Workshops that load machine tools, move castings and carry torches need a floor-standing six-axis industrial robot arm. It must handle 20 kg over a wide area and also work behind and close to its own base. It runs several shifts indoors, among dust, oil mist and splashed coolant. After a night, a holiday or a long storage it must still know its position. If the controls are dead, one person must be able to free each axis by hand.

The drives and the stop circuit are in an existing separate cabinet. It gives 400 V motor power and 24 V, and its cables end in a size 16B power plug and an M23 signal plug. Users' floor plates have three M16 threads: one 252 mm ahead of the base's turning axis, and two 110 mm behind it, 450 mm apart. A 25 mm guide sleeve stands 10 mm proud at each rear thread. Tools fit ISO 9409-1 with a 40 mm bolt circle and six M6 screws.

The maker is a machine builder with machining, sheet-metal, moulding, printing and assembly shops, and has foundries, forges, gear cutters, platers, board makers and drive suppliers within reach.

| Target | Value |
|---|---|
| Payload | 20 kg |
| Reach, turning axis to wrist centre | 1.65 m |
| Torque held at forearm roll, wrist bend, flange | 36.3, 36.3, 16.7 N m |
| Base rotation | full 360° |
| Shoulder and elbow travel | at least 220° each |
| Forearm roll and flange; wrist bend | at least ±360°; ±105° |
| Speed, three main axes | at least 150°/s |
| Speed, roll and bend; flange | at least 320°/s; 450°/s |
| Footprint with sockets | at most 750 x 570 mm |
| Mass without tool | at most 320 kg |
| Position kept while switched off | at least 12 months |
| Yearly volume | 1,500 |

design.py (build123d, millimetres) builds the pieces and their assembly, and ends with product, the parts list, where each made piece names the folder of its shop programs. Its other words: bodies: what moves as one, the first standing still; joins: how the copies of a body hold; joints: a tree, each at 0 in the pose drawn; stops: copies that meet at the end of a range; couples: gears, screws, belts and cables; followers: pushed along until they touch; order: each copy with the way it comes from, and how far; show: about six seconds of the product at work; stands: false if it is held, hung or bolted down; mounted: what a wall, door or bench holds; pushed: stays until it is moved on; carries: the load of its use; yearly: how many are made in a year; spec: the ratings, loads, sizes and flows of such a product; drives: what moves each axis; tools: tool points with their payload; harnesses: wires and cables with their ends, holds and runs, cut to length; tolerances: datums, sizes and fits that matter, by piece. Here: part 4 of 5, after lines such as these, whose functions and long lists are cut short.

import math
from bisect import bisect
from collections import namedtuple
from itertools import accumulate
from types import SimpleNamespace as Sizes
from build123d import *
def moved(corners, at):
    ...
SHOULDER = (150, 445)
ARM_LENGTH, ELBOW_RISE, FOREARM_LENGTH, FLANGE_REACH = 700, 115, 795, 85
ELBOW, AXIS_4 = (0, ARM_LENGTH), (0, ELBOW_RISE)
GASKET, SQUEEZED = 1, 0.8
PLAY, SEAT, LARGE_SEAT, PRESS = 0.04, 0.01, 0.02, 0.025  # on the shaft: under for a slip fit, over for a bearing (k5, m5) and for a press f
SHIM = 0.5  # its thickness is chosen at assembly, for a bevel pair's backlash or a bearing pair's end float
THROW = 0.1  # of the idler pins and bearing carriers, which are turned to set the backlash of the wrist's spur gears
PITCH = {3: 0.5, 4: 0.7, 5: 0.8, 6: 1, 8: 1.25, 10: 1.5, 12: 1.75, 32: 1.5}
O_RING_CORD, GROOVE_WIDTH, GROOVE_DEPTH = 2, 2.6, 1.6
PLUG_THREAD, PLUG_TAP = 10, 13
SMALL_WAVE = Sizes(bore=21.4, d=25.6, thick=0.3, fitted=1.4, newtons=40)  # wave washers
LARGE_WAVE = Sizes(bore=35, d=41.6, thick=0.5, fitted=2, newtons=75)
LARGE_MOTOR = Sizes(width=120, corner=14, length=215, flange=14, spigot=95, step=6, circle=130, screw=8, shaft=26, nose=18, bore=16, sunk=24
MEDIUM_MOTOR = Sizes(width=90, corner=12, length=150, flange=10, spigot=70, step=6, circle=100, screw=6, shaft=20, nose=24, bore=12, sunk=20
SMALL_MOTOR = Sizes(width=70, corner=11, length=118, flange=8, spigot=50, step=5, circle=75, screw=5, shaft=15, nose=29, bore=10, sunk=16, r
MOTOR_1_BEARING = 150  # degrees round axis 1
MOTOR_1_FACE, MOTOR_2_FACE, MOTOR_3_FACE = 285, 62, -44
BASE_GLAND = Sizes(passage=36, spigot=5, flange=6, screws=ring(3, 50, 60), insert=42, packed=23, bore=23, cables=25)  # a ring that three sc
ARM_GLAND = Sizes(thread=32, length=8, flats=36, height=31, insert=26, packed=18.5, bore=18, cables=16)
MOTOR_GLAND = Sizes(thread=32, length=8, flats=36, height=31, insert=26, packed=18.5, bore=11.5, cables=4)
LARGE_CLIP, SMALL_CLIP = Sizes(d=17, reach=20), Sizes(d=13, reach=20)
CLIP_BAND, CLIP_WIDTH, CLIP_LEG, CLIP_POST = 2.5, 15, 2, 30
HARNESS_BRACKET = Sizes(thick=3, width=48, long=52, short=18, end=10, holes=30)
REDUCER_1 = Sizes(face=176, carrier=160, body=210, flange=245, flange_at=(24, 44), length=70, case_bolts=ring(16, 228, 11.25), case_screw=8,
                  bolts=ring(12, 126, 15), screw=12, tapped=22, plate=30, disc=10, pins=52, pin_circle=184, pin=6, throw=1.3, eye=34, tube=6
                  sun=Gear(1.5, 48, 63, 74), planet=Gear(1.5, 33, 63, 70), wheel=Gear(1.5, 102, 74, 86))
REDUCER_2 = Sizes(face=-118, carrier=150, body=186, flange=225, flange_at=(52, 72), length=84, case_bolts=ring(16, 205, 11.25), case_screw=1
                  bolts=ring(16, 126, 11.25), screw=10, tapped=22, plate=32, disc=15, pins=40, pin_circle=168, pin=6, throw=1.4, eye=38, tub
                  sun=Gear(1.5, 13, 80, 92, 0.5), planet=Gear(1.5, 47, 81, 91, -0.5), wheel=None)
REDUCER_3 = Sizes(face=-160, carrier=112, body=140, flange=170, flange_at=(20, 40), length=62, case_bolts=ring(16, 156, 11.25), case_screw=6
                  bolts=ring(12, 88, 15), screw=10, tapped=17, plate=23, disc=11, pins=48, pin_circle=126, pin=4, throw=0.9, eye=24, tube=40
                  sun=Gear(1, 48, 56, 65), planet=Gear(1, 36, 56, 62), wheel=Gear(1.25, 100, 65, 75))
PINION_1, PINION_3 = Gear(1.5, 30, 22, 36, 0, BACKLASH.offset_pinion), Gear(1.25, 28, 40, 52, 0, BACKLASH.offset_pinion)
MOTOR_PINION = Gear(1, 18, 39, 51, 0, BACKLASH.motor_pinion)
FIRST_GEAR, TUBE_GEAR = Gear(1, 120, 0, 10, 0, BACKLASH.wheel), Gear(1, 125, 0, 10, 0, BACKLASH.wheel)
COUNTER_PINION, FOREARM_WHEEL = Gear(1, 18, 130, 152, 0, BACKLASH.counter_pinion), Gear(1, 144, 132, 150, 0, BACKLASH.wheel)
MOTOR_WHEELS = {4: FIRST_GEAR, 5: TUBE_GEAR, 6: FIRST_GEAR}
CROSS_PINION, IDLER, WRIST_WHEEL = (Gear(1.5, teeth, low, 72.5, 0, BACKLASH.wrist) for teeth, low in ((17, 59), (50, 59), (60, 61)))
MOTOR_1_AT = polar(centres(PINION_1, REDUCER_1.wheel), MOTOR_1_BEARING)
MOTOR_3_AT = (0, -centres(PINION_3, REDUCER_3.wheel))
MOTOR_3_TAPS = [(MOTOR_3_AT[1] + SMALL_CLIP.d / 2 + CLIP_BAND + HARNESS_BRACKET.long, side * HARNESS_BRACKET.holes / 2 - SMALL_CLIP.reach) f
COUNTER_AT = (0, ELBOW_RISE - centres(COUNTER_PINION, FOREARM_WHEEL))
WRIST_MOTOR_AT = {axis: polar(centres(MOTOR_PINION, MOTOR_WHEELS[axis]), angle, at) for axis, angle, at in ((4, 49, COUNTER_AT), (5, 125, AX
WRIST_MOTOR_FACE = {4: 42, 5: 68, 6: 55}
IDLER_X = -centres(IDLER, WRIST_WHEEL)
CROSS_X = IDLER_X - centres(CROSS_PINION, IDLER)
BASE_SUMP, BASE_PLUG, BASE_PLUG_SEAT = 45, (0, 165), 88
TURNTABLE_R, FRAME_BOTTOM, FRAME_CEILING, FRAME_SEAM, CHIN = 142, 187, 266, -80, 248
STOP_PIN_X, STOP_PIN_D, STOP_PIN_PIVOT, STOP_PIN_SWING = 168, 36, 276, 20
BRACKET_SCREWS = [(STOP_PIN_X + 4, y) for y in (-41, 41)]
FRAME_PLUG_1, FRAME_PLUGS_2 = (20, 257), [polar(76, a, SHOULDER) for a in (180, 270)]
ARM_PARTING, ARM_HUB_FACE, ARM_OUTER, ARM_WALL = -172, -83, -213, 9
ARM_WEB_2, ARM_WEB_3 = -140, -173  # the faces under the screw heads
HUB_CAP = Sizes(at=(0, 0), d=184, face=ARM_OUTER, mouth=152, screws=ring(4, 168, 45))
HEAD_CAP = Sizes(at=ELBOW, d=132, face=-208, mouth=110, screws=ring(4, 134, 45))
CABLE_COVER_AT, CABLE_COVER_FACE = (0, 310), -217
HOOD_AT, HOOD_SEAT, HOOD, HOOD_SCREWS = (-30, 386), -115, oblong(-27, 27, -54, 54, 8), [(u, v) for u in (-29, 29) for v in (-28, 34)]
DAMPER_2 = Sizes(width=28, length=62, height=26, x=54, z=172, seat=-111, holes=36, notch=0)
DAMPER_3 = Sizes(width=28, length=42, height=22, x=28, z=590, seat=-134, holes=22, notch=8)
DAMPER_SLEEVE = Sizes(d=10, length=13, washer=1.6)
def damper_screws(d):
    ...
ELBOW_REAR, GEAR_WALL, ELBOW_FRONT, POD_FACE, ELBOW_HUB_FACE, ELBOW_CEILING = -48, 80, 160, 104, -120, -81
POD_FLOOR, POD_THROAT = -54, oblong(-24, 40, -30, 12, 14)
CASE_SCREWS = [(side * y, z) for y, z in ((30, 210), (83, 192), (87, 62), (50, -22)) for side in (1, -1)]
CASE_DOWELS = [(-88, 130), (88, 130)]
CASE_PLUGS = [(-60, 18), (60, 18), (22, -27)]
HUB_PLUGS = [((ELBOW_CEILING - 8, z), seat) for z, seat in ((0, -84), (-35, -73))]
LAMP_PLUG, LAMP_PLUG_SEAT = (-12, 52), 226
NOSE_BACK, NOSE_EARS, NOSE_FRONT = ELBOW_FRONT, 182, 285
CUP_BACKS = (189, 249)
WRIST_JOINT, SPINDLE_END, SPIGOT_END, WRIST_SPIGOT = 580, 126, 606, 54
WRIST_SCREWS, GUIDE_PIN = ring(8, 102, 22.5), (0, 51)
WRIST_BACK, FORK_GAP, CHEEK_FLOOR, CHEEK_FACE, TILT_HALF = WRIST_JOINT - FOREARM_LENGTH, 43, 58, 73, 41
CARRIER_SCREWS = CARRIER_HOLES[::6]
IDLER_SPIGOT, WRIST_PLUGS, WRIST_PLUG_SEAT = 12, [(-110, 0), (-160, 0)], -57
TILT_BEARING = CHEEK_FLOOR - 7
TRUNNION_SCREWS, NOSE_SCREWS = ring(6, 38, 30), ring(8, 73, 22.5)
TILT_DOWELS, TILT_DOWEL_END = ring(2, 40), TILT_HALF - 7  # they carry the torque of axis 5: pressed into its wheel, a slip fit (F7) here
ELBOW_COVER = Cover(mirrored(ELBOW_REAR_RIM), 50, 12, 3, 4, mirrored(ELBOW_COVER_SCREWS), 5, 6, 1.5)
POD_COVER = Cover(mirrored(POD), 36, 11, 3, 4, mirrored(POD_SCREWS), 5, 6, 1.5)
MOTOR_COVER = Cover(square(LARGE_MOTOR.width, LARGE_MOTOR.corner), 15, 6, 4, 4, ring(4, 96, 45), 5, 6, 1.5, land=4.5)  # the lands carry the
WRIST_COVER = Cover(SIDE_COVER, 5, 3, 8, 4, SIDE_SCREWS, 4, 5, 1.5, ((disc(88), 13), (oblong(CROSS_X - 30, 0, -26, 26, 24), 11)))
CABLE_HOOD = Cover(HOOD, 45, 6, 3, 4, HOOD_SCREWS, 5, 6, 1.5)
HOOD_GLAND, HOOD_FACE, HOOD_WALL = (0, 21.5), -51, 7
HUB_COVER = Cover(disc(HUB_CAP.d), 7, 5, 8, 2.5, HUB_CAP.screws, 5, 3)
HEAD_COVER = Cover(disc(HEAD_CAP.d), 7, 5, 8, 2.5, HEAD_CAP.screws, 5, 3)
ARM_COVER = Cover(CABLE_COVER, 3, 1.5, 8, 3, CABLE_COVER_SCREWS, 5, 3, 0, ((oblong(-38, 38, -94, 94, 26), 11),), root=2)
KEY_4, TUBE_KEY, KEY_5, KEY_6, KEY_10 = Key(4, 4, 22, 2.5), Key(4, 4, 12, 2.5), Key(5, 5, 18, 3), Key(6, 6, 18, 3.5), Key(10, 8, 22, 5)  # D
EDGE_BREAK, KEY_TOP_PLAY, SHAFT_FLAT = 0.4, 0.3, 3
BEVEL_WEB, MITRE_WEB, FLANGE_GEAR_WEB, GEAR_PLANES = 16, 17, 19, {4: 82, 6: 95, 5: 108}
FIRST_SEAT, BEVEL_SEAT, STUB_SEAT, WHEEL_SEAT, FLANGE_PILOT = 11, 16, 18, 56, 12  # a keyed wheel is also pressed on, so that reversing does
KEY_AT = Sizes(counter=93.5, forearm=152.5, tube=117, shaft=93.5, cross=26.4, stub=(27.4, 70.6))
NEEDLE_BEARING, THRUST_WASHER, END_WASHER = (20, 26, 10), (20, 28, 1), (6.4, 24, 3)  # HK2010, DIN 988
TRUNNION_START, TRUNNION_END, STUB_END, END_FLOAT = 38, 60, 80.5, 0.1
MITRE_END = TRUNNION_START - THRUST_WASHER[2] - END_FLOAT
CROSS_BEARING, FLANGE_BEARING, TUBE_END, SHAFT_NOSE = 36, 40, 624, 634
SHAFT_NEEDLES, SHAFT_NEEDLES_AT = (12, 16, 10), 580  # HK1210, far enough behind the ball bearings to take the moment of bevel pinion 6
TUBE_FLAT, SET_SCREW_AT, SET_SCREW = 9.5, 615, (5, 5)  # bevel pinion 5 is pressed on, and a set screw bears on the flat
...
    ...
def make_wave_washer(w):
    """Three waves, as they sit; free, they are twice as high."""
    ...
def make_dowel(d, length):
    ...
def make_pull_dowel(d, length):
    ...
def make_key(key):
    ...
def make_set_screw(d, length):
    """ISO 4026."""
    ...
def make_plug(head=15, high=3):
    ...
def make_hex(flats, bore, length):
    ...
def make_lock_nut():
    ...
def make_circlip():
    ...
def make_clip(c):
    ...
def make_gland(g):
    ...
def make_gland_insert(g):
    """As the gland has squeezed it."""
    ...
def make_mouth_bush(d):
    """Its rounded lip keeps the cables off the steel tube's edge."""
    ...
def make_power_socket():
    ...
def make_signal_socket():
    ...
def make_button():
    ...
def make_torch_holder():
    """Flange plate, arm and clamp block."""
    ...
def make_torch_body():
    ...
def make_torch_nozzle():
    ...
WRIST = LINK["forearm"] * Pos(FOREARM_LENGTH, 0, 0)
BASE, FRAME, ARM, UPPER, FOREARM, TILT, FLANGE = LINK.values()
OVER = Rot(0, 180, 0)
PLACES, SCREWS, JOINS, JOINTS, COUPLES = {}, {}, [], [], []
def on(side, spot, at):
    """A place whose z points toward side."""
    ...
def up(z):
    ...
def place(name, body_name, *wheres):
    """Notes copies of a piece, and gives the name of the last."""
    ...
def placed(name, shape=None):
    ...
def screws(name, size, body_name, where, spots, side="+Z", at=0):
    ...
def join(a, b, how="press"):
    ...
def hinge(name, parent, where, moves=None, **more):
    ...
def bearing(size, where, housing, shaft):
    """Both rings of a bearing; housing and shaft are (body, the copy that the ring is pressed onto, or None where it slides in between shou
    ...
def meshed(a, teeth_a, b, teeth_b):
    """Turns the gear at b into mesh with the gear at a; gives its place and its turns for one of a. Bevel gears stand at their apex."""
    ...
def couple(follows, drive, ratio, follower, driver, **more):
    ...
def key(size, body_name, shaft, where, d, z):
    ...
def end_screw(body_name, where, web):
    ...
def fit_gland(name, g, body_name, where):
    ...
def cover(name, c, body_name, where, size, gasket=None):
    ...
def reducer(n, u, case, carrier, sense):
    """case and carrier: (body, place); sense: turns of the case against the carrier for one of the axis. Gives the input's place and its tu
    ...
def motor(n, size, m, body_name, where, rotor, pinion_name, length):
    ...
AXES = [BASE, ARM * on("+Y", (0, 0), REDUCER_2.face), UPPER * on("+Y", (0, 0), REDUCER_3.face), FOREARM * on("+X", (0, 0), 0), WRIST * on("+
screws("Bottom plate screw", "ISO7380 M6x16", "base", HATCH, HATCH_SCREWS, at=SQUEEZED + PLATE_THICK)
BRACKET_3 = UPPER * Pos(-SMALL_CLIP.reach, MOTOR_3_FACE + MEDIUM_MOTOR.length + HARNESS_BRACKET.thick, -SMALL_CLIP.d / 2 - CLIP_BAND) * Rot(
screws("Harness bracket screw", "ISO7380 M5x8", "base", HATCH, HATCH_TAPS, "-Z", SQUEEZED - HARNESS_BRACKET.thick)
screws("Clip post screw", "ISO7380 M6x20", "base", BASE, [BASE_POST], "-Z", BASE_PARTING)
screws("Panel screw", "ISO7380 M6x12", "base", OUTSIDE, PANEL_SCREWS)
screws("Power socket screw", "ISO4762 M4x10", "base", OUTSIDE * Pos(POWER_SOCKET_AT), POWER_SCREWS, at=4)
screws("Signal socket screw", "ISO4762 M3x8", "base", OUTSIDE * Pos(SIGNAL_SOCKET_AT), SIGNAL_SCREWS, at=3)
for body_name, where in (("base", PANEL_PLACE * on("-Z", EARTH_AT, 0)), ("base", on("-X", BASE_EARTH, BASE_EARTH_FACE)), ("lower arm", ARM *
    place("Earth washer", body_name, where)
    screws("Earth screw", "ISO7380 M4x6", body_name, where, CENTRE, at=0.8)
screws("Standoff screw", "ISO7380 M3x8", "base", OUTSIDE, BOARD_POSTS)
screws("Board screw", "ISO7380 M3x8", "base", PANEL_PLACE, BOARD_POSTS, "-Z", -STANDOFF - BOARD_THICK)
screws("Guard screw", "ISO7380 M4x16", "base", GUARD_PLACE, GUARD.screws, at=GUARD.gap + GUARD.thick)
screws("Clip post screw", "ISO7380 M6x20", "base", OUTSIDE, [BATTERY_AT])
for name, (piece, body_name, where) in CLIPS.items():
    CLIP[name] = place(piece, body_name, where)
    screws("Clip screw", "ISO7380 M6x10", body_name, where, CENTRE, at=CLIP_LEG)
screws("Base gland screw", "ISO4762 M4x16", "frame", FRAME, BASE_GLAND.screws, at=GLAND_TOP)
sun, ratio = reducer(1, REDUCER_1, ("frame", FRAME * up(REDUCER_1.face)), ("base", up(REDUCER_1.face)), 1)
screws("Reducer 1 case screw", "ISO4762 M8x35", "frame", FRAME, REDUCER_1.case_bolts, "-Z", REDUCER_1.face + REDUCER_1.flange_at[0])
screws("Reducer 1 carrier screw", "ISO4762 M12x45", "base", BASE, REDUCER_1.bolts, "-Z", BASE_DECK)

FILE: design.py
hinge("centre gear 1", "frame", sun)
couple("centre gear 1", "crank 1a", ratio / REDUCER_1.pins, place("Reducer 1 centre gear", "centre gear 1", sun), "Reducer 1 crank-1", unit=True)
seat = FRAME * Pos(*MOTOR_1_AT, MOTOR_1_FACE) * Rot(0, 0, MOTOR_1_BEARING - 90) * OVER
rotor, step = meshed(sun, REDUCER_1.wheel.teeth, seat, PINION_1.teeth)
couple("rotor 1", "centre gear 1", step, motor(1, "Large", LARGE_MOTOR, "frame", seat, rotor, "Pinion 1", 25), "Reducer 1 centre gear-1")
RATIO = {1: abs(ratio * step)}
place("Stop pin", "stop pin", FRAME * Pos(STOP_PIN_X, 0))
PIVOT = FRAME * on("+X", (0, STOP_PIN_PIVOT), 138)
join(place("Stop pivot", "frame", PIVOT), "Frame-1")
hinge("stop pin", "frame", PIVOT, range=[-STOP_PIN_SWING, STOP_PIN_SWING])
place("Stop bracket", "frame", *(FRAME * on("-Z", at, CHIN) * Rot(0, 0, 180 * (at[1] < 0)) for at in BRACKET_SCREWS))
screws("Stop bracket screw", "ISO4762 M6x16", "frame", FRAME, BRACKET_SCREWS, "-Z", CHIN - BRACKET_THICK)
place("Oil plug", "frame", FRAME * on("-Y", FRAME_PLUG_1, -132), *(FRAME * on("+Y", at, MOTOR_2_FACE) for at in FRAME_PLUGS_2))

# ---- Axis 2 and the lower arm
place("Lower arm", "lower arm", ARM)
CASE_2 = FRAME * on("+Y", SHOULDER, REDUCER_2.face)
sun, ratio = reducer(2, REDUCER_2, ("frame", CASE_2), ("lower arm", AXES[1]), -1)
screws("Reducer 2 case screw", "ISO4762 M10x35", "frame", CASE_2, REDUCER_2.case_bolts, "-Z", REDUCER_2.flange_at[0])
screws("Reducer 2 carrier screw", "ISO4762 M10x40", "lower arm", ARM, REDUCER_2.bolts, "-Y", ARM_WEB_2)
join(place("V-ring", "frame", FRAME * on("+Y", SHOULDER, ARM_HUB_FACE)), "Reducer 2 case-1")  # held by its own stretch
rotor = sun * up(MOTOR_2_FACE - REDUCER_2.face) * Rot(180, 0, 0)
couple("rotor 2", "axis 2", -ratio, motor(2, "Large", LARGE_MOTOR, "frame", FRAME * on("-Y", SHOULDER, MOTOR_2_FACE), rotor, "Pinion 2", 25), "Reducer 2 crank-1", planet=True)
RATIO[2] = abs(ratio)
cover("Hub cover", HUB_COVER, "lower arm", ARM * on("-Y", HUB_CAP.at, HUB_CAP.face), "ISO7380 M5x12", "Hub gasket")
cover("Head cover", HEAD_COVER, "lower arm", ARM * on("-Y", HEAD_CAP.at, HEAD_CAP.face), "ISO7380 M5x12", "Head gasket")
cover("Cable cover", ARM_COVER, "lower arm", ARM * on("-Y", CABLE_COVER_AT, CABLE_COVER_FACE), "ISO4762 M5x12", "Cable gasket")
cover("Cable hood", CABLE_HOOD, "lower arm", HOOD_PLACE := ARM * on("+Y", HOOD_AT, HOOD_SEAT), "ISO4762 M5x16", "Hood gasket")
fit_gland("Arm gland", ARM_GLAND, "lower arm", HOOD_PLACE * up(SQUEEZED) * on("-Y", HOOD_GLAND, HOOD_FACE))
for name, d in (("Shoulder damper", DAMPER_2), ("Elbow damper", DAMPER_3)):
    place(name, "lower arm", *(ARM * on("+Y", (side * d.x, d.z), d.seat) for side in (1, -1)))
    for piece, z in (("Damper sleeve", 0), ("Damper washer", DAMPER_SLEEVE.length)):
        place(piece, "lower arm", *(ARM * on("+Y", at, d.seat + z) for at in damper_screws(d)))
    screws("Damper screw", "ISO4762 M6x25", "lower arm", ARM, damper_screws(d), "+Y", d.seat + DAMPER_SLEEVE.length + DAMPER_SLEEVE.washer)

# ---- Axis 3 and the elbow
place("Elbow housing", "elbow", UPPER)
sun, ratio = reducer(3, REDUCER_3, ("elbow", AXES[2]), ("lower arm", ARM * on("+Y", ELBOW, REDUCER_3.face)), 1)
screws("Reducer 3 case screw", "ISO4762 M6x30", "elbow", AXES[2], REDUCER_3.case_bolts, "-Z", REDUCER_3.flange_at[0])
screws("Reducer 3 carrier screw", "ISO4762 M10x25", "lower arm", ARM, moved(REDUCER_3.bolts, ELBOW), "-Y", ARM_WEB_3)
join(place("Axis 3 seal", "lower arm", ARM * on("+Y", ELBOW, REDUCER_3.face - 8)), "Lower arm-1")
join(place("Cable protector 3", "elbow", UPPER * on("+Y", (0, 0), 0)), "Elbow housing-1")

for side, y in (("-Y", PROTECTOR_3.start), ("+Y", POD_FLOOR)):
    join(place("Small mouth bush", "elbow", UPPER * on(side, (0, 0), y)), "Cable protector 3-1")
place("Protector 3 O-ring", "elbow", UPPER * on("+Y", (0, 0), ELBOW_CEILING + PROTECTOR_GROOVE + GROOVE_WIDTH / 2))
hinge("centre gear 3", "elbow", sun)
couple("centre gear 3", "crank 3a", ratio / REDUCER_3.pins, place("Reducer 3 centre gear", "centre gear 3", sun), "Reducer 3 crank-1", unit=True)
seat = UPPER * on("-Y", MOTOR_3_AT, MOTOR_3_FACE) * Rot(0, 0, -90)
rotor, step = meshed(sun, REDUCER_3.wheel.teeth, seat, PINION_3.teeth)
couple("rotor 3", "centre gear 3", step, motor(3, "Medium", MEDIUM_MOTOR, "elbow", seat, rotor, "Pinion 3", 20), "Reducer 3 centre gear-1")
RATIO[3] = abs(ratio * step)
place("Harness bracket", "elbow", BRACKET_3)
screws("Harness bracket screw", "ISO7380 M5x8", "elbow", seat, MOTOR_3_TAPS, "-Z", -MEDIUM_MOTOR.length - HARNESS_BRACKET.thick)
cover("Elbow cover", ELBOW_COVER, "elbow", UPPER * on("-X", (0, 0), ELBOW_REAR), "ISO4762 M5x16", "Elbow gasket")
cover("Pod cover", POD_COVER, "elbow", UPPER * on("+Y", (0, 0), POD_FACE), "ISO4762 M5x16", "Pod gasket")
place("Lamp plug", "elbow", UPPER * on("+Z", LAMP_PLUG, LAMP_PLUG_SEAT))

# ---- Axis 4
SPINDLE_PLACE, NOSE_AXIS = AXES[3], UPPER * on("+X", AXIS_4, 0)
place("Tube housing", "elbow", UPPER)  # on a film of flange sealant
screws("Tube housing screw", "ISO4762 M8x40", "elbow", UPPER, CASE_SCREWS, "+X", NOSE_EARS)
place("Oil plug", "elbow", *(UPPER * on("+X", at, NOSE_EARS) for at in CASE_PLUGS))
for at in CASE_DOWELS:
    join(place("Parallel pin", "elbow", UPPER * on("+X", at, ELBOW_FRONT - 11)), "Elbow housing-1")
place("Forearm", "forearm", SPINDLE_PLACE)
for x, turn in zip(CUP_BACKS, (OVER, Pos())):
    join(place("Taper bearing cup", "elbow", NOSE_AXIS * up(x) * turn), "Tube housing-1")
    join(place("Taper bearing cone", "forearm", SPINDLE_PLACE * up(x) * turn), "Forearm-1")
join(place("Axis 4 seal", "elbow", NOSE_AXIS * up(NOSE_FRONT - 1) * OVER), "Tube housing-1")
place("Bearing spacer", "forearm", SPINDLE_PLACE)
join(place("Forearm wheel", "forearm", SPINDLE_PLACE), "Forearm-1")
key(KEY_10, "forearm", "Forearm-1", SPINDLE_PLACE, WHEEL_SEAT, KEY_AT.forearm)
place("Lock nut", "forearm", SPINDLE_PLACE * up(LOCK_NUT_FACE - 11))
COUNTER, COUNTER_RATIO = meshed(SPINDLE_PLACE, FOREARM_WHEEL.teeth, UPPER * on("+X", COUNTER_AT, 0), COUNTER_PINION.teeth)
hinge("countershaft", "elbow", COUNTER)
couple("countershaft", "axis 4", COUNTER_RATIO, place("Countershaft", "countershaft", COUNTER), "Forearm wheel-1")
bearing("6000", COUNTER * up(GEAR_WALL - 8), ("elbow", None), ("countershaft", "Countershaft-1"))
bearing("6000", COUNTER * up(NOSE_BACK), ("elbow", None), ("countershaft", "Countershaft-1"))
place("Small wave washer", "elbow", COUNTER * up(GEAR_WALL - 8 - SMALL_WAVE.fitted))
key(KEY_4, "countershaft", "Countershaft-1", COUNTER, FIRST_SEAT, KEY_AT.counter)

# ---- Axis 6, in the tilting body
NOSE_PLACE, RIGHT, LEFT = TILT * on("+X", (0, 0), 0), TILT * on("-Y", (0, 0), 0), TILT * on("+Y", (0, 0), 0)
place("Tilting body", "tilt", TILT)
place("Tool flange", "flange", FLANGE)
bearing("crossed", FLANGE * up(FLANGE_BEARING), ("tilt", None), ("flange", "Tool flange-1"))
place("Nose cap", "tilt", NOSE_PLACE)  # flange sealant fills the gap under its rim
screws("Nose cap screw", "ISO4762 M3x10", "tilt", NOSE_PLACE, NOSE_SCREWS, at=56)
join(place("Wrist seal", "tilt", NOSE_PLACE * up(62) * OVER), "Nose cap-1")
place("Flange shim", "flange", FLANGE * up(FLANGE_BEARING - SHIM))
place("Flange gear", "flange", FLANGE)
screws("Flange gear screw", "ISO4762 M5x35", "flange", FLANGE, FLANGE_SCREWS, "-Z", FLANGE_GEAR_WEB)
for at in FLANGE_DOWELS:
    join(place("Flange dowel", "flange", FLANGE * Pos(*at, FLANGE_BACK - 7)), "Tool flange-1")
STUB, MITRE_RATIO = meshed(FLANGE, MITRE.teeth, LEFT * Rot(0, 0, 180), MITRE.teeth)
place("Stub shaft", "stub shaft", STUB)
for name, z in zip(("Mitre gear", "Stub wheel"), KEY_AT.stub):
    join(place(name, "stub shaft", STUB), "Stub shaft-1")
    key(KEY_6, "stub shaft", "Stub shaft-1", STUB, STUB_SEAT, z)
end_screw("stub shaft", STUB, MITRE_WEB)
hinge("stub shaft", "tilt", STUB)
couple("stub shaft", "axis 6", MITRE_RATIO, "Mitre gear-1", "Flange gear-1")
for name, where in (("Tilt wheel", RIGHT), ("Trunnion", LEFT)):
    place(name, "tilt", where)  # on a film of flange sealant
    screws("Trunnion screw", "ISO4762 M5x20 12.9", "tilt", where, TRUNNION_SCREWS, at=TRUNNION_CUTS[0].floor)
for at in TILT_DOWELS:
    join(place("Flange dowel", "tilt", RIGHT * Pos(*at, TILT_DOWEL_END)), "Tilt wheel-1")
for z in (TRUNNION_START, TRUNNION_END - NEEDLE_BEARING[2]):
    join(place("Needle bearing", "tilt", LEFT * up(z)), "Trunnion-1")
place("Thrust washer", "stub shaft", STUB * up(MITRE_END + END_FLOAT / 2), STUB * up(TRUNNION_END))

# ---- The wrist's two gear trains, and their shafts through the forearm
# A differential: train 5 is also turned by axis 4, and train 6 by axes 4 and 5; each couple names the drive of its own axis only
place("Wrist housing", "forearm", WRIST)
screws("Wrist screw", "ISO4762 M6x25", "forearm", SPINDLE_PLACE, WRIST_SCREWS, "-Z", FOREARM_END.start)
join(place("Guide pin", "forearm", SPINDLE_PLACE * Pos(*GUIDE_PIN, WRIST_JOINT - 8)), "Forearm-1")
place("Wrist O-ring", "forearm", SPINDLE_PLACE * up(SPIGOT_GROOVE + GROOVE_WIDTH / 2))
for z, turn in ((SPINDLE.inner[-1][1], OVER), (FOREARM_END.inner[0][1], Pos())):
    join(place("Tube seal", "forearm", SPINDLE_PLACE * up(z) * turn), "Forearm-1")
place("Oil plug", "base", on("+Y", BASE_PLUG, BASE_PLUG_SEAT))
place("Oil plug", "elbow", *(UPPER * on("-X", at, x) for at, x in HUB_PLUGS))
place("Oil plug", "forearm", *(WRIST * on("-Z", at, WRIST_PLUG_SEAT) for at in WRIST_PLUGS))
FIRST_STAGE = {4: ("countershaft", COUNTER, "Countershaft-1", COUNTER_RATIO)}
for n, side, last, drive, wheel, shaft, bevel in ((5, "-Y", RIGHT, "axis 5", "Tilt wheel-1", "Drive tube", BEVEL_WHEEL_5), (6, "+Y", STUB, "stub shaft", "Stub wheel-1", "Drive shaft", BEVEL_WHEEL_6)):
    cheek_place = WRIST * on(side, (0, 0), 0) * Rot(0, 0, 180 * (side == "+Y"))
    idler_body, cross_body, shaft_body = f"idler {n}", f"cross shaft {n}", shaft.lower()
    bearing("61810", cheek_place * up(TILT_BEARING), ("forearm", None), ("tilt", "Tilt wheel-1" if n == 5 else "Trunnion-1"))
    place("Axis 5 shim", "forearm", cheek_place * up(TILT_BEARING - SHIM))
    join(place("Wrist seal", "forearm", cheek_place * up(FORK_GAP)), "Wrist housing-1")
    cover("Wrist cover", WRIST_COVER, "forearm", cheek_place * up(CHEEK_FACE), "ISO7380 M4x12", "Wrist gasket")
    idler, first = meshed(last, WRIST_WHEEL.teeth, cheek_place * Pos(IDLER_X, 0), IDLER.teeth)
    hinge(idler_body, "forearm", idler)
    couple(idler_body, drive, first if n == 6 else -first, idler_copy := place("Idler", idler_body, idler), wheel)
    pin = place("Idler pin", "forearm", cheek_place * Pos(IDLER_X, 0))
    screws("Idler screw", "ISO4762 M8x25", "forearm", cheek_place, [(IDLER_X, THROW)], at=IDLER_SCREW_SEAT)
    bearing("6005", idler * up(IDLER_BEARING), (idler_body, idler_copy), ("forearm", None))
    join(place("Circlip", "forearm", idler * up(IDLER.high)), pin, "snap")
    apex = cheek_place * Pos(CROSS_X, 0)
    cross, second = meshed(idler, IDLER.teeth, apex, CROSS_PINION.teeth)
    hinge(cross_body, "forearm", cross)
    couple(cross_body, idler_body, second, cross_copy := place("Cross shaft", cross_body, cross), idler_copy)
    carrier_copy = place("Bearing carrier", "forearm", apex)
    screws("Bearing carrier screw", "ISO4762 M4x12", "forearm", apex * Pos(0, THROW), CARRIER_SCREWS, at=54)
    for z in (CROSS_BEARING, CROSS_BEARING + 10):
        bearing("6003", cross * up(z), ("forearm", carrier_copy), (cross_body, cross_copy))  # clearance C3
    place("Bevel shim", cross_body, cross * up(CROSS_BEARING - SHIM))
    key(KEY_5, cross_body, cross_copy, cross, BEVEL_SEAT, KEY_AT.cross)
    join(bevel_copy := place(f"Bevel wheel {n}", cross_body, cross), cross_copy)
    end_screw(cross_body, cross, BEVEL_WEB)
    pinion_place, third = meshed(cross, bevel.teeth, FOREARM * on("-X", (0, 0), APEX), bevel.mate)
    shaft_place = pinion_place * up(APEX) * Rot(180, 0, 0)
    hinge(shaft_body, "forearm", shaft_place)
    couple(shaft_body, cross_body, -third, pinion_copy := place(f"Bevel pinion {n}", shaft_body, pinion_place), bevel_copy)
    join(pinion_copy, place(shaft, shaft_body, shaft_place))
    FIRST_STAGE[n] = (shaft_body, shaft_place, f"{shaft}-1", first * second * third)
TUBE, SHAFT = FIRST_STAGE[5][1], FIRST_STAGE[6][1]
for x in (SPINDLE_END, SPIGOT_END - 12):
    bearing("6004", TUBE * up(x), ("forearm", None), ("drive tube", "Drive tube-1"))
key(TUBE_KEY, "drive tube", "Drive tube-1", TUBE, 20, KEY_AT.tube)
place("Set screw", "drive tube", TUBE * on("+X", (0, SET_SCREW_AT), TUBE_FLAT + SET_SCREW[1]))
place("Large wave washer", "forearm", SPINDLE_PLACE * up(SPINDLE_END + 12))
for x in (TUBE_END, TUBE_END + 5):  # shut in between the tube and its pinion, these locate the shaft both ways; its rear bearing floats
    bearing("6800", SHAFT * up(x), ("drive tube", None), ("drive shaft", "Drive shaft-1"))
bearing("6000", SHAFT * up(GEAR_WALL - 8), ("elbow", None), ("drive shaft", "Drive shaft-1"))
key(KEY_4, "drive shaft", "Drive shaft-1", SHAFT, FIRST_SEAT, KEY_AT.shaft)
join(place("Shaft needle bearing", "drive tube", TUBE * up(SHAFT_NEEDLES_AT)), "Drive tube-1")
join(place("Shaft seal", "drive tube", TUBE * up(SHAFT_NEEDLES_AT + SHAFT_NEEDLES[2])), "Drive tube-1")
for n, (body_name, where, shaft, ratio) in FIRST_STAGE.items():
    join(wheel := place("Tube wheel" if n == 5 else "First wheel", body_name, where * up(GEAR_PLANES[n]) * (up(FIRST_GEAR.high) * Rot(180, 0, 0) if n == 6 else Pos())), shaft)
    seat = UPPER * on("+X", WRIST_MOTOR_AT[n], WRIST_MOTOR_FACE[n]) * Rot(0, 0, 90 if n == 5 else 0)
    rotor, step = meshed(where, MOTOR_WHEELS[n].teeth, seat, MOTOR_PINION.teeth)
    couple(f"rotor {n}", body_name, step, motor(n, "Small", SMALL_MOTOR, "elbow", seat, rotor, "Motor pinion", 16), wheel)
    RATIO[n] = abs(ratio * step)

# ---- Tool
TOOL = FLANGE * up(FLANGE_REACH)
TORCH = TOOL * Pos(TORCH_TIP) * Rot(0, TORCH_LEAN, 0)
join(place("Torch holder", "flange", TOOL), place("Torch body", "flange", TORCH), "clamp")
place("Torch nozzle", "flange", TORCH)
screws("Tool screw", "ISO4762 M6x20", "flange", TOOL, TOOL_SCREWS, at=HOLDER_PLATE)

if __name__ == "__main__":
    assembly = Compound(children=[
        *placed("Base", make_base()),  # Base
        *placed("Frame", make_frame()),  # Frame
        *placed("Lower arm", make_lower_arm()),  # Lower arm
        *placed("Tilting body", make_tilting_body()),  # Tilting body
        *placed("Forearm", make_forearm()),  # Forearm
        *placed("Elbow housing", make_elbow_housing()),  # Elbow housing
        *placed("Tube housing", make_tube_housing()),  # Tube housing
        *placed("Wrist housing", make_wrist_housing()),  # Wrist housing
        *placed("Elbow cover", make_cover(ELBOW_COVER)),  # Elbow cover
        *placed("Pod cover", make_cover(POD_COVER)),  # Pod cover
        *placed("Motor cover", make_cover(MOTOR_COVER)),  # Motor cover
        *placed("Wrist cover", make_cover(WRIST_COVER)),  # Wrist cover
        *placed("Cable hood", make_cable_hood()),  # Cable hood
        *placed("Hub cover", make_cover(HUB_COVER)),  # Hub cover
        *placed("Head cover", make_cover(HEAD_COVER)),  # Head cover
        *placed("Cable cover", make_cover(ARM_COVER)),  # Cable cover
        *placed("Bottom gasket", make_gasket(*GASKETS["Bottom gasket"])),  # Bottom gasket
        *placed("Panel gasket", make_gasket(*GASKETS["Panel gasket"])),  # Panel gasket
        *placed("Motor gasket", make_gasket(*GASKETS["Motor gasket"])),  # Motor gasket
        *placed("Pod gasket", make_gasket(*GASKETS["Pod gasket"])),  # Pod gasket
        *placed("Elbow gasket", make_gasket(*GASKETS["Elbow gasket"])),  # Elbow gasket
        *placed("Wrist gasket", make_gasket(*GASKETS["Wrist gasket"])),  # Wrist gasket
        *placed("Hood gasket", make_gasket(*GASKETS["Hood gasket"])),  # Hood gasket
        *placed("Head gasket", make_gasket(*FOAM_GASKETS["Head gasket"])),  # Head gasket
        *placed("Hub gasket", make_gasket(*FOAM_GASKETS["Hub gasket"])),  # Hub gasket
        *placed("Cable gasket", make_gasket(*FOAM_GASKETS["Cable gasket"])),  # Cable gasket
        *placed("Shoulder damper", make_damper(DAMPER_2)),  # Shoulder damper
        *placed("Elbow damper", make_damper(DAMPER_3)),  # Elbow damper
        *placed("Bottom plate", make_bottom_plate()),  # Bottom plate
        *placed("Rear panel", make_rear_panel()),  # Rear panel
        *placed("Stop bracket", make_stop_bracket()),  # Stop bracket
        *placed("Harness bracket", make_harness_bracket()),  # Harness bracket
        *placed("Button guard", make_button_guard()),  # Button guard
        *placed("Bearing spacer", make_turned(BEARING_SPACER)),  # Bearing spacer
        *placed("Pinion 1", make_turned(PINIONS[1])),  # Pinion 1
        *placed("Pinion 2", make_turned(PINIONS[2])),  # Pinion 2
        *placed("Pinion 3", make_turned(PINIONS[3])),  # Pinion 3
        *placed("Motor pinion", make_turned(PINIONS[4])),  # Motor pinion
        *placed("First wheel", make_turned(FIRST_WHEEL)),  # First wheel
        *placed("Tube wheel", make_turned(TUBE_WHEEL)),  # Tube wheel
        *placed("Forearm wheel", make_turned(SPINDLE_WHEEL)),  # Forearm wheel
        *placed("Countershaft", make_turned(COUNTERSHAFT)),  # Countershaft
        *placed("Cross shaft", make_turned(CROSS_SHAFT)),  # Cross shaft
        *placed("Idler", make_turned(IDLER_WHEEL)),  # Idler
        *placed("Tilt wheel", make_turned(TILT_WHEEL)),  # Tilt wheel
        *placed("Stub wheel", make_turned(STUB_WHEEL)),  # Stub wheel
        *placed("Drive tube", make_turned(DRIVE_TUBE)),  # Drive tube
        *placed("Drive shaft", make_turned(DRIVE_SHAFT)),  # Drive shaft
        *placed("Idler pin", make_eccentric(IDLER_PIN, 0)),  # Idler pin
        *placed("Trunnion", make_turned(TRUNNION)),  # Trunnion
        *placed("Stub shaft", make_turned(STUB_SHAFT)),  # Stub shaft
        *placed("Tool flange", make_turned(TOOL_FLANGE)),  # Tool flange
        *placed("Stop pin", make_turned(STOP_PIN)),  # Stop pin
        *placed("Bearing carrier", make_eccentric(BEARING_CARRIER, 1)),  # Bearing carrier
        *placed("Nose cap", make_turned(NOSE_CAP)),  # Nose cap
        *placed("Cable protector 1", make_turned(PROTECTOR_1)),  # Cable protector 1
        *placed("Cable protector 3", make_turned(PROTECTOR_3)),  # Cable protector 3
        *placed("Measuring board", make_board(MEASURING_BOARD)),  # Measuring board
        *placed("Brake board", make_board(BRAKE_BOARD)),  # Brake board
        *placed("Large motor", make_motor(LARGE_MOTOR)),  # Large motor
        *placed("Large rotor", make_rotor(LARGE_MOTOR)),  # Large rotor
        *placed("Large motor O-ring", make_o_ring(groove_d(LARGE_MOTOR.spigot))),  # Large motor O-ring
        *placed("Medium motor", make_motor(MEDIUM_MOTOR)),  # Medium motor
        *placed("Medium rotor", make_rotor(MEDIUM_MOTOR)),  # Medium rotor
        *placed("Medium motor O-ring", make_o_ring(groove_d(MEDIUM_MOTOR.spigot))),  # Medium motor O-ring
        *placed("Small motor", make_motor(SMALL_MOTOR)),  # Small motor
        *placed("Small rotor", make_rotor(SMALL_MOTOR)),  # Small rotor
        *placed("Small motor O-ring", make_o_ring(groove_d(SMALL_MOTOR.spigot))),  # Small motor O-ring
        *placed("Reducer 1 case", make_reducer_case(REDUCER_1)),  # Reducer 1 case
        *placed("Reducer 1 carrier", make_reducer_carrier(REDUCER_1)),  # Reducer 1 carrier
        *placed("Reducer 1 crank", make_reducer_crank(REDUCER_1)),  # Reducer 1 crank
        *placed("Reducer 1 disc", make_reducer_disc(REDUCER_1)),  # Reducer 1 disc
        *placed("Reducer 1 centre gear", make_centre_gear(REDUCER_1)),  # Reducer 1 centre gear
        *placed("Reducer 1 O-ring", make_o_ring(REDUCER_1.carrier - 7)),  # Reducer 1 O-ring
        *placed("Reducer 1 inner O-ring", make_o_ring(REDUCER_1.inner_seal)),  # Reducer 1 inner O-ring
        *placed("Reducer 1 pilot O-ring", make_o_ring(REDUCER_1.body - GROOVE_DEPTH)),  # Reducer 1 pilot O-ring
        *placed("Protector 1 O-ring", make_o_ring(REDUCER_1.tube - GROOVE_DEPTH)),  # Protector 1 O-ring
        *placed("Reducer 2 case", make_reducer_case(REDUCER_2)),  # Reducer 2 case
        *placed("Reducer 2 carrier", make_reducer_carrier(REDUCER_2)),  # Reducer 2 carrier
        *placed("Reducer 2 crank", make_reducer_crank(REDUCER_2)),  # Reducer 2 crank
        *placed("Reducer 2 disc", make_reducer_disc(REDUCER_2)),  # Reducer 2 disc
        *placed("Reducer 2 O-ring", make_o_ring(REDUCER_2.carrier - 7)),  # Reducer 2 O-ring
        *placed("Reducer 2 pilot O-ring", make_o_ring(REDUCER_2.body - GROOVE_DEPTH)),  # Reducer 2 pilot O-ring
        *placed("Reducer 3 case", make_reducer_case(REDUCER_3)),  # Reducer 3 case
        *placed("Reducer 3 carrier", make_reducer_carrier(REDUCER_3)),  # Reducer 3 carrier
        *placed("Reducer 3 crank", make_reducer_crank(REDUCER_3)),  # Reducer 3 crank
        *placed("Reducer 3 disc", make_reducer_disc(REDUCER_3)),  # Reducer 3 disc
        *placed("Reducer 3 centre gear", make_centre_gear(REDUCER_3)),  # Reducer 3 centre gear
        *placed("Reducer 3 O-ring", make_o_ring(REDUCER_3.carrier - 7)),  # Reducer 3 O-ring
        *placed("Reducer 3 inner O-ring", make_o_ring(REDUCER_3.inner_seal)),  # Reducer 3 inner O-ring
        *placed("Reducer 3 pilot O-ring", make_o_ring(REDUCER_3.body - GROOVE_DEPTH)),  # Reducer 3 pilot O-ring
        *placed("Protector 3 O-ring", make_o_ring(REDUCER_3.tube - GROOVE_DEPTH)),  # Protector 3 O-ring
        *placed("Bearing crossed outer ring", make_crossed_roller_bearing_outer_ring()),  # Bearing crossed outer ring
        *placed("Bearing crossed inner ring", make_crossed_roller_bearing_inner_ring()),  # Bearing crossed inner ring
        *placed("Bearing 6000 outer ring", make_bearing_ring("6000", True)),  # Bearing 6000 outer ring
        *placed("Bearing 6000 inner ring", make_bearing_ring("6000", False)),  # Bearing 6000 inner ring
        *placed("Bearing 6004 outer ring", make_bearing_ring("6004", True)),  # Bearing 6004 outer ring
        *placed("Bearing 6004 inner ring", make_bearing_ring("6004", False)),  # Bearing 6004 inner ring
        *placed("Bearing 6003 outer ring", make_bearing_ring("6003", True)),  # Bearing 6003 outer ring
        *placed("Bearing 6003 inner ring", make_bearing_ring("6003", False)),  # Bearing 6003 inner ring
        *placed("Bearing 6005 outer ring", make_bearing_ring("6005", True)),  # Bearing 6005 outer ring
        *placed("Bearing 6005 inner ring", make_bearing_ring("6005", False)),  # Bearing 6005 inner ring
        *placed("Bearing 6800 outer ring", make_bearing_ring("6800", True)),  # Bearing 6800 outer ring
        *placed("Bearing 6800 inner ring", make_bearing_ring("6800", False)),  # Bearing 6800 inner ring
        *placed("Bearing 61810 outer ring", make_bearing_ring("61810", True)),  # Bearing 61810 outer ring
        *placed("Bearing 61810 inner ring", make_bearing_ring("61810", False)),  # Bearing 61810 inner ring
        *placed("Taper bearing cup", make_taper_cup()),  # Taper bearing cup
        *placed("Taper bearing cone", make_taper_cone()),  # Taper bearing cone
        *placed("Axis 1 seal", make_seal(*SEALS[1])),  # Axis 1 seal
        *placed("Axis 3 seal", make_seal(*SEALS[3])),  # Axis 3 seal
        *placed("Axis 4 seal", make_seal(*SEALS[4])),  # Axis 4 seal
        *placed("Wrist seal", make_seal(*SEALS[5])),  # Wrist seal
        *placed("Tube seal", make_seal(*SEALS["tube"])),  # Tube seal
        *placed("Wrist O-ring", make_o_ring(WRIST_SPIGOT - GROOVE_DEPTH)),  # Wrist O-ring
        *placed("Shaft seal", make_seal(*SEALS["shaft"])),  # Shaft seal
        *placed("Shaft needle bearing", make_needle_bearing(*SHAFT_NEEDLES)),  # Shaft needle bearing
        *placed("Needle bearing", make_needle_bearing(*NEEDLE_BEARING)),  # Needle bearing
        *placed("Thrust washer", make_sleeve(THRUST_WASHER[0] + 0.1, *THRUST_WASHER[1:])),  # Thrust washer
        *placed("Tube key", make_key(TUBE_KEY)),  # Tube key
        *placed("Damper sleeve", make_sleeve(6.4, DAMPER_SLEEVE.d, DAMPER_SLEEVE.length)),  # Damper sleeve
        *placed("Damper washer", make_sleeve(6.4, 12, DAMPER_SLEEVE.washer)),  # Damper washer
        *placed("V-ring", make_v_ring()),  # V-ring

        *placed("Bevel pinion 5", make_bevel(BEVEL_PINION_5, holes=[SET_SCREW_HOLE])),  # Bevel pinion 5
        *placed("Bevel wheel 5", make_bevel(BEVEL_WHEEL_5, KEY_5)),  # Bevel wheel 5
        *placed("Bevel pinion 6", make_bevel(BEVEL_PINION_6, flat=SHAFT_FLAT)),  # Bevel pinion 6
        *placed("Bevel wheel 6", make_bevel(BEVEL_WHEEL_6, KEY_5)),  # Bevel wheel 6
        *placed("Mitre gear", make_bevel(MITRE, KEY_6)),  # Mitre gear
        *placed("Flange gear", make_flange_gear()),  # Flange gear
        *placed("Key 4", make_key(KEY_4)),  # Key 4
        *placed("Key 5", make_key(KEY_5)),  # Key 5
        *placed("Key 6", make_key(KEY_6)),  # Key 6
        *placed("Key 10", make_key(KEY_10)),  # Key 10
        *placed("Bevel shim", make_shim(*SHIMS["Bevel shim"])),  # Bevel shim
        *placed("Flange shim", make_shim(*SHIMS["Flange shim"])),  # Flange shim
        *placed("Axis 5 shim", make_shim(*SHIMS["Axis 5 shim"])),  # Axis 5 shim
        *placed("Small wave washer", make_wave_washer(SMALL_WAVE)),  # Small wave washer
        *placed("Large wave washer", make_wave_washer(LARGE_WAVE)),  # Large wave washer
        *placed("Gear washer", make_sleeve(*END_WASHER)),  # Gear washer
        *placed("Earth washer", make_sleeve(4.3, 9, 0.8)),  # Earth washer
        *placed("Lock nut", make_lock_nut()),  # Lock nut
        *placed("Circlip", make_circlip()),  # Circlip
        *placed("Stop pivot", make_pull_dowel(10 + SEAT, 60)),  # Stop pivot
        *placed("Parallel pin", make_dowel(8 + SEAT, 20)),  # Parallel pin
        *placed("Guide pin", make_dowel(6 + SEAT, 16)),  # Guide pin
        *placed("Flange dowel", make_dowel(5 + SEAT, 16)),  # Flange dowel
        *placed("Oil plug", make_plug()),  # Oil plug
        *placed("Lamp plug", make_plug(18, 14)),  # Lamp plug
        *placed("Large clip", make_clip(LARGE_CLIP)),  # Large clip
        *placed("Small clip", make_clip(SMALL_CLIP)),  # Small clip
        *placed("Clip post", make_hex(10, 6, CLIP_POST)),  # Clip post
        *placed("Standoff", make_hex(5.5, 3, STANDOFF)),  # Standoff
        *placed("Guard spacer", make_sleeve(4.3, 8, GUARD.gap)),  # Guard spacer
        *placed("Set screw", make_set_screw(*SET_SCREW)),  # Set screw
        *placed("Cable gland", make_gland(MOTOR_GLAND)),  # Cable gland
        *placed("Arm gland", make_gland(ARM_GLAND)),  # Arm gland
        *placed("Base gland", make_turned(GLAND_RING)),  # Base gland
        *placed("Cable gland insert", make_gland_insert(MOTOR_GLAND)),  # Cable gland insert
        *placed("Arm gland insert", make_gland_insert(ARM_GLAND)),  # Arm gland insert
        *placed("Base gland insert", make_gland_insert(BASE_GLAND)),  # Base gland insert
        *placed("Large mouth bush", make_mouth_bush(MOUTH_BUSHES["Large mouth bush"])),  # Large mouth bush
        *placed("Small mouth bush", make_mouth_bush(MOUTH_BUSHES["Small mouth bush"])),  # Small mouth bush
        *placed("Power socket", make_power_socket()),  # Power socket
        *placed("Signal socket", make_signal_socket()),  # Signal socket
        *placed("Brake button", make_button()),  # Brake button
        *placed("Button nut", make_hex(14, 12, 2.5)),  # Button nut
        *placed("Battery", make_dowel(LARGE_CLIP.d, 68)),  # Battery
        *placed("Torch holder", make_torch_holder()),  # Torch holder
        *placed("Torch body", make_torch_body()),  # Torch body
        *placed("Torch nozzle", make_torch_nozzle()),  # Torch nozzle
        *placed("Bottom plate screw"),  # Bottom plate screw
        *placed("Clip post screw"),  # Clip post screw
        *placed("Panel screw"),  # Panel screw
        *placed("Power socket screw"),  # Power socket screw
        *placed("Signal socket screw"),  # Signal socket screw
        *placed("Earth screw"),  # Earth screw
        *placed("Standoff screw"),  # Standoff screw
        *placed("Board screw"),  # Board screw
        *placed("Clip screw"),  # Clip screw
        *placed("Harness bracket screw"),  # Harness bracket screw
        *placed("Guard screw"),  # Guard screw
        *placed("Base gland screw"),  # Base gland screw
        *placed("Reducer 1 case screw"),  # Reducer 1 case screw
        *placed("Reducer 1 carrier screw"),  # Reducer 1 carrier screw
        *placed("Large motor screw"),  # Large motor screw
        *placed("Motor cover screw"),  # Motor cover screw
        *placed("Stop bracket screw"),  # Stop bracket screw
        *placed("Reducer 2 case screw"),  # Reducer 2 case screw
        *placed("Reducer 2 carrier screw"),  # Reducer 2 carrier screw
        *placed("Hub cover screw"),  # Hub cover screw
        *placed("Head cover screw"),  # Head cover screw
        *placed("Cable cover screw"),  # Cable cover screw
        *placed("Cable hood screw"),  # Cable hood screw
        *placed("Damper screw"),  # Damper screw
        *placed("Reducer 3 case screw"),  # Reducer 3 case screw
        *placed("Reducer 3 carrier screw"),  # Reducer 3 carrier screw
        *placed("Medium motor screw"),  # Medium motor screw
        *placed("Elbow cover screw"),  # Elbow cover screw
        *placed("Pod cover screw"),  # Pod cover screw
        *placed("Tube housing screw"),  # Tube housing screw
        *placed("Nose cap screw"),  # Nose cap screw
        *placed("Gear screw"),  # Gear screw
        *placed("Flange gear screw"),  # Flange gear screw
        *placed("Trunnion screw"),  # Trunnion screw
        *placed("Wrist screw"),  # Wrist screw
        *placed("Wrist cover screw"),  # Wrist cover screw
        *placed("Idler screw"),  # Idler screw
        *placed("Bearing carrier screw"),  # Bearing carrier screw
        *placed("Small motor screw"),  # Small motor screw
        *placed("Tool screw"),  # Tool screw
    ])

# ======== The product

IRON, CAST_ALUMINIUM, SHEET, NITRILE = "ductile iron", "aluminium A356", "mild steel S235", "rubber NBR"
GEAR_STEEL, SHAFT_STEEL, BEARING_STEEL = "case-hardening steel 16MnCr5", "alloy steel 42CrMo4", "bearing steel 100Cr6"
ORANGE, ORANGE_PLASTIC, CREAM, ZINC, BRIGHT = "#e2601a paint", "#e2601a plastic", "#f1e3a8 plastic", "zinc steel", "ground steel"


def made(material, finish, *names):
    return {name: {"folder": name.lower().replace(" ", "_"), "material": material, "finish": finish} for name in names}


def bought(name, grams, material="steel", finish=BRIGHT, **more):
    return {"bought": name, "material": material, "finish": finish, "grams": grams, **more}


def rubber(name, grams):
    return bought(name, grams, "rubber", "black rubber")


def o_ring(outside):
    return {"bought": f"ORING {outside - 2 * O_RING_CORD}x{O_RING_CORD}"}


def thread(d, start, end, male=False, pitch=None):
    return {"male": male, "d": d, "pitch": pitch or PITCH[d], "from": list(start), "to": list(end)}


def motor_pieces(size, m, watts, grams, finish):
    name, z = f"three-phase AC servo motor 400 V {watts} W, {m.rated} N m, with resolver and spring-applied brake", motor_socket(m)[0][2]
    taps = [*(thread(5, (*at, -m.length), (*at, 12 - m.length)) for at in MOTOR_COVER.screws), thread(MOTOR_GLAND.thread, (-m.width / 2, 0, z), (12 - m.width / 2, 0, z))]
    if m is not LARGE_MOTOR:
        taps = [thread(5, (*at, -m.length), (*at, 8 - m.length)) for at in MOTOR_3_TAPS if m is MEDIUM_MOTOR]
    return {f"{size} motor": bought(name, grams[0], "aluminium and steel", finish, threads=taps), f"{size} rotor": bought(name, grams[1]),
            f"{size} motor O-ring": o_ring(groove_d(m.spigot) + O_RING_CORD)}


def reducer_pieces(n, u, torque, **grams):
    name = f"cycloidal reducer {u.flange}, {torque} N m, with main bearings" + (", hollow" if u.tube else "")
    parts = {f"Reducer {n} {part.replace('_', ' ')}": bought(name, weight) for part, weight in grams.items()}
    parts[f"Reducer {n} carrier"]["threads"] = [thread(u.screw, (*at, 0), (*at, u.tapped)) for at in u.bolts]
    parts[f"Reducer {n} case"]["finish"] = ORANGE if n == 3 else "blackened steel"
    if u.tube:
        parts[f"Reducer {n} inner O-ring"] = o_ring(u.inner_seal + O_RING_CORD)
    return parts | {f"Reducer {n} O-ring": o_ring(u.carrier - 7 + O_RING_CORD), f"Reducer {n} pilot O-ring": o_ring(u.body)}


PIECES = {
    **made(IRON, ORANGE, "Base", "Frame", "Lower arm", "Forearm", "Tilting body"),
    **made(CAST_ALUMINIUM, ORANGE, "Elbow housing", "Tube housing", "Wrist housing", "Elbow cover", "Pod cover", "Motor cover", "Wrist cover", "Cable hood"),
    **made("PC-ABS", ORANGE_PLASTIC, "Hub cover", "Head cover"),
    **made("PBT-GF30", ORANGE_PLASTIC, "Cable cover"),
    **made(NITRILE, "black rubber", *GASKETS),
    **made("foam", "black rubber", *FOAM_GASKETS),
    **made(NITRILE, CREAM, "Shoulder damper", "Elbow damper"),
    **made(SHEET, ZINC, "Bottom plate"),
    **made(SHEET, ORANGE, "Rear panel", "Stop bracket"),
    **made(GEAR_STEEL, BRIGHT, "Pinion 1", "Pinion 2", "Pinion 3", "Motor pinion", "First wheel", "Tube wheel", "Forearm wheel", "Countershaft", "Cross shaft", "Idler", "Tilt wheel", "Stub wheel",
           "Stub shaft"),
    **made(SHAFT_STEEL, BRIGHT, "Drive tube", "Drive shaft", "Idler pin", "Trunnion", "Tool flange"),
    **made("steel C45", "#77797c paint", "Stop pin"),
    **made("steel C45", ORANGE, "Nose cap"),
    **made("steel C45", BRIGHT, "Bearing carrier", "Cable protector 1", "Cable protector 3"),
    **made("FR4", "green plastic", "Measuring board", "Brake board"),
    **made(SHEET, ZINC, "Harness bracket"),
    **made(SHEET, ORANGE, "Button guard"),
    **made("steel C45", BRIGHT, "Bearing spacer"),
    **made("steel C45", ZINC, "Base gland"),
    **motor_pieces("Large", LARGE_MOTOR, 2800, (9400, 2800), ORANGE),
    **motor_pieces("Medium", MEDIUM_MOTOR, 1100, (3700, 1100), "black paint"),
    **motor_pieces("Small", SMALL_MOTOR, 500, (1650, 550), "black paint"),
    **reducer_pieces(1, REDUCER_1, 980, case=8000, carrier=5400, crank=280, disc=1220, centre_gear=1950),
    **reducer_pieces(2, REDUCER_2, 1225, case=6400, carrier=6900, crank=670, disc=1530),
    **reducer_pieces(3, REDUCER_3, 490, case=2980, carrier=2100, crank=140, disc=610, centre_gear=1010),
    **{f"Bearing {size} {part} ring": {"bought": f"BEARING {size}"} for size in ("6000", "6003", "6004", "6005", "6800") for part in ("outer", "inner")},
    "Needle bearing": bought("drawn cup needle bearing HK2010, 20 x 26 x 10", 12, BEARING_STEEL),
    "Shaft needle bearing": bought("drawn cup needle bearing HK1210, 12 x 16 x 10", 4.6, BEARING_STEEL),
    "Thrust washer": bought("hardened shim washer DIN 988, 20 x 28 x 1", 2.4, BEARING_STEEL),
    **{f"Bearing 61810 {part} ring": bought("thin section bearing 50 x 65 x 7, radial, clearance C3, 6.1 kN", 26, BEARING_STEEL) for part in ("outer", "inner")},
    **{f"Bearing crossed {part} ring": bought("crossed roller bearing 40 x 65 x 10, split outer ring, 10.6 kN", grams, BEARING_STEEL) for part, grams in (("outer", 92.7), ("inner", 67.3))},
    **{f"Taper bearing {part}": bought("taper roller bearing 32012, 60 x 95 x 23", grams, BEARING_STEEL) for part, grams in (("cup", 180), ("cone", 410))},
    **{name: rubber("rotary shaft seal {} x {} x {}, type A, fkm".format(*SEALS[n]), grams) for name, n, grams in
       (("Axis 1 seal", 1, 38), ("Axis 3 seal", 3, 13), ("Axis 4 seal", 4, 62), ("Wrist seal", 5, 16), ("Tube seal", "tube", 7))},
    **{f"{name} O-ring": o_ring(bore) for name, bore in (("Protector 1", REDUCER_1.tube), ("Protector 3", REDUCER_3.tube), ("Wrist", WRIST_SPIGOT))},
    "Shaft seal": rubber("rotary lip seal G {} x {} x {}, fkm".format(*SEALS["shaft"]), 0.7),
    "V-ring": rubber("V-ring seal 190, low section, nbr", 20),
    **{f"Bevel {part}": bought(f"ground bevel gear, module {b.module}, {b.teeth} teeth, finished bore", grams) for part, b, grams in
       (("pinion 5", BEVEL_PINION_5, 78), ("wheel 5", BEVEL_WHEEL_5, 164), ("pinion 6", BEVEL_PINION_6, 14), ("wheel 6", BEVEL_WHEEL_6, 100))},
    "Mitre gear": bought("ground mitre gear, module 2.5, 20 teeth, finished bore", 125),
    "Flange gear": bought("ground mitre gear, module 2.5, 20 teeth, finished bore and bolt holes", 222),
    **{name: bought(f"parallel key DIN 6885 A {k.width} x {k.height} x {k.length}", grams) for name, k, grams in
       (("Key 4", KEY_4, 2.7), ("Tube key", TUBE_KEY, 1.4), ("Key 5", KEY_5, 3.3), ("Key 6", KEY_6, 4.7), ("Key 10", KEY_10, 12.5))},
    **{name: bought(f"shim ring {bore} x {d} x {SHIM}", grams, "spring steel") for (name, (bore, d)), grams in zip(SHIMS.items(), (0.7, 2.8, 1.9))},
    **{f"{name} wave washer": bought(f"wave spring washer for bearing {size}, {w.d} x {w.bore} x {w.thick}, {w.newtons} N", grams, "spring steel", flexible=True)
       for name, size, w, grams in (("Small", 6000, SMALL_WAVE, 0.4), ("Large", 6004, LARGE_WAVE, 1.6))},
    "Gear washer": bought("hardened shaft end washer {} x {} x {}".format(*END_WASHER), 10, finish="blackened steel"),
    "Damper sleeve": bought("steel spacer sleeve 6.4 x 10 x 13", 4.7, finish=ZINC),
    "Guard spacer": bought(f"steel spacer sleeve 4.3 x 8 x {GUARD.gap}", 2.2, finish=ZINC),
    "Set screw": {"bought": "ISO4026 M{}x{}".format(*SET_SCREW)},
    "Damper washer": {"bought": "ISO7089 M6"},
    "Earth washer": {"bought": "ISO7089 M4"},
    "Lock nut": bought("self-locking bearing nut KM11, M55 x 2", 160, threads=[thread(55, (0, 0, 0), (0, 0, 11), pitch=2)]),
    "Circlip": bought("external circlip DIN 471 25 x 1.2", 1.9, "spring steel", "blackened steel", flexible=True),
    "Stop pivot": bought("hardened pull dowel 10 m6 x 60, tapped M6, ISO 8735", 34),
    "Parallel pin": bought("hardened dowel pin 8 m6 x 20, steel, ISO 8734", 8),
    "Guide pin": bought("hardened dowel pin 6 m6 x 16, steel, ISO 8734", 3.5),
    "Flange dowel": bought("hardened dowel pin 5 m6 x 16, steel, ISO 8734", 2.4),
    "Oil plug": bought("magnetic screw plug M10 with captive seal", 8, finish=ZINC, threads=[thread(10, (0, 0, 0), (0, 0, -PLUG_THREAD), True)]),
    "Lamp plug": bought("blanking plug M10 with captive seal", 5, "PA6", ORANGE, threads=[thread(10, (0, 0, 0), (0, 0, -PLUG_THREAD), True)]),
    **{name: bought(f"cushioned steel cable clamp for {c.d} mm, 15 wide, for M6", grams, finish=ZINC) for name, c, grams in (("Large clip", LARGE_CLIP, 14), ("Small clip", SMALL_CLIP, 12))},
    "Clip post": bought("hexagon standoff M6 x 30", 15, "brass", "brass", threads=[thread(6, (0, 0, 0), (0, 0, CLIP_POST))]),
    "Standoff": bought("hexagon standoff M3 x 20", 3.3, "brass", "brass", threads=[thread(3, (0, 0, 0), (0, 0, STANDOFF))]),
    **{name: bought(f"cable gland M{g.thread} x 1.5, IP68, with O-ring", grams, "PA6", "black plastic", threads=[thread(g.thread, (0, 0, 0), (0, 0, -g.length), True)])
       for name, g, grams in (("Cable gland", MOTOR_GLAND, 20), ("Arm gland", ARM_GLAND, 20))},
    **{f"{name} insert": rubber(f"slit sealing insert for a cable gland, {g.insert} across, {g.cables} holes", grams)
       for name, g, grams in (("Cable gland", MOTOR_GLAND, 10), ("Arm gland", ARM_GLAND, 7), ("Base gland", BASE_GLAND, 29))},
    **{name: bought(f"push-in tube end bush for a bore of {d}", grams, "PA6", "black plastic") for (name, d), grams in zip(MOUTH_BUSHES.items(), (4.6, 3))},
    "Power socket": bought("heavy-duty bulkhead socket 16B, 32 contacts, 16 A 500 V, with its flange seal", 270, "aluminium", "grey paint"),
    "Signal socket": bought("M23 flange socket, 12 contacts", 35, "brass", "nickel"),
    "Brake button": bought("sealed push button 12 mm, 24 V 2 A, board pins", 6, "brass", "black plastic", threads=[thread(12, (0, 0, 0), (0, 0, -12), True, 1)]),
    "Button nut": bought("panel nut M12 x 1", 1.2, "brass", "nickel", threads=[thread(12, (0, 0, 0), (0, 0, 2.5), pitch=1)]),
    "Battery": bought("primary lithium backup battery, two 2/3 A cells, 17 x 68, 7.2 V 2.1 Ah, with leads", 34, "steel", "blue plastic"),
    "Torch holder": bought("angled torch holder with clamp, for ISO 9409-1-40", 370, "aluminium", "#3a3f46 paint", prop=True),
    "Torch body": bought("machine torch", 300, "PA6-GF30", "#2c3136 plastic", prop=True),
    "Torch nozzle": bought("machine torch", 450, "steel", "#909090 paint", prop=True),
    **{name: {"bought": size} for name, size in SCREWS.items()},
}
for name in ("Motor cover", "Hub cover", "Head cover", "Cable cover", "Cable hood", "Elbow cover", "Pod cover", "Wrist cover", "Large motor", "Reducer 3 case", "Tube housing", "Wrist"):
    PIECES[f"{name} screw"]["finish"] = ORANGE
PIECES["Bevel pinion 5"]["threads"] = [thread(SET_SCREW[0], *((x, 0, APEX - SET_SCREW_AT) for x in (SET_SCREW_HOLE.top, SET_SCREW_HOLE.floor)))]
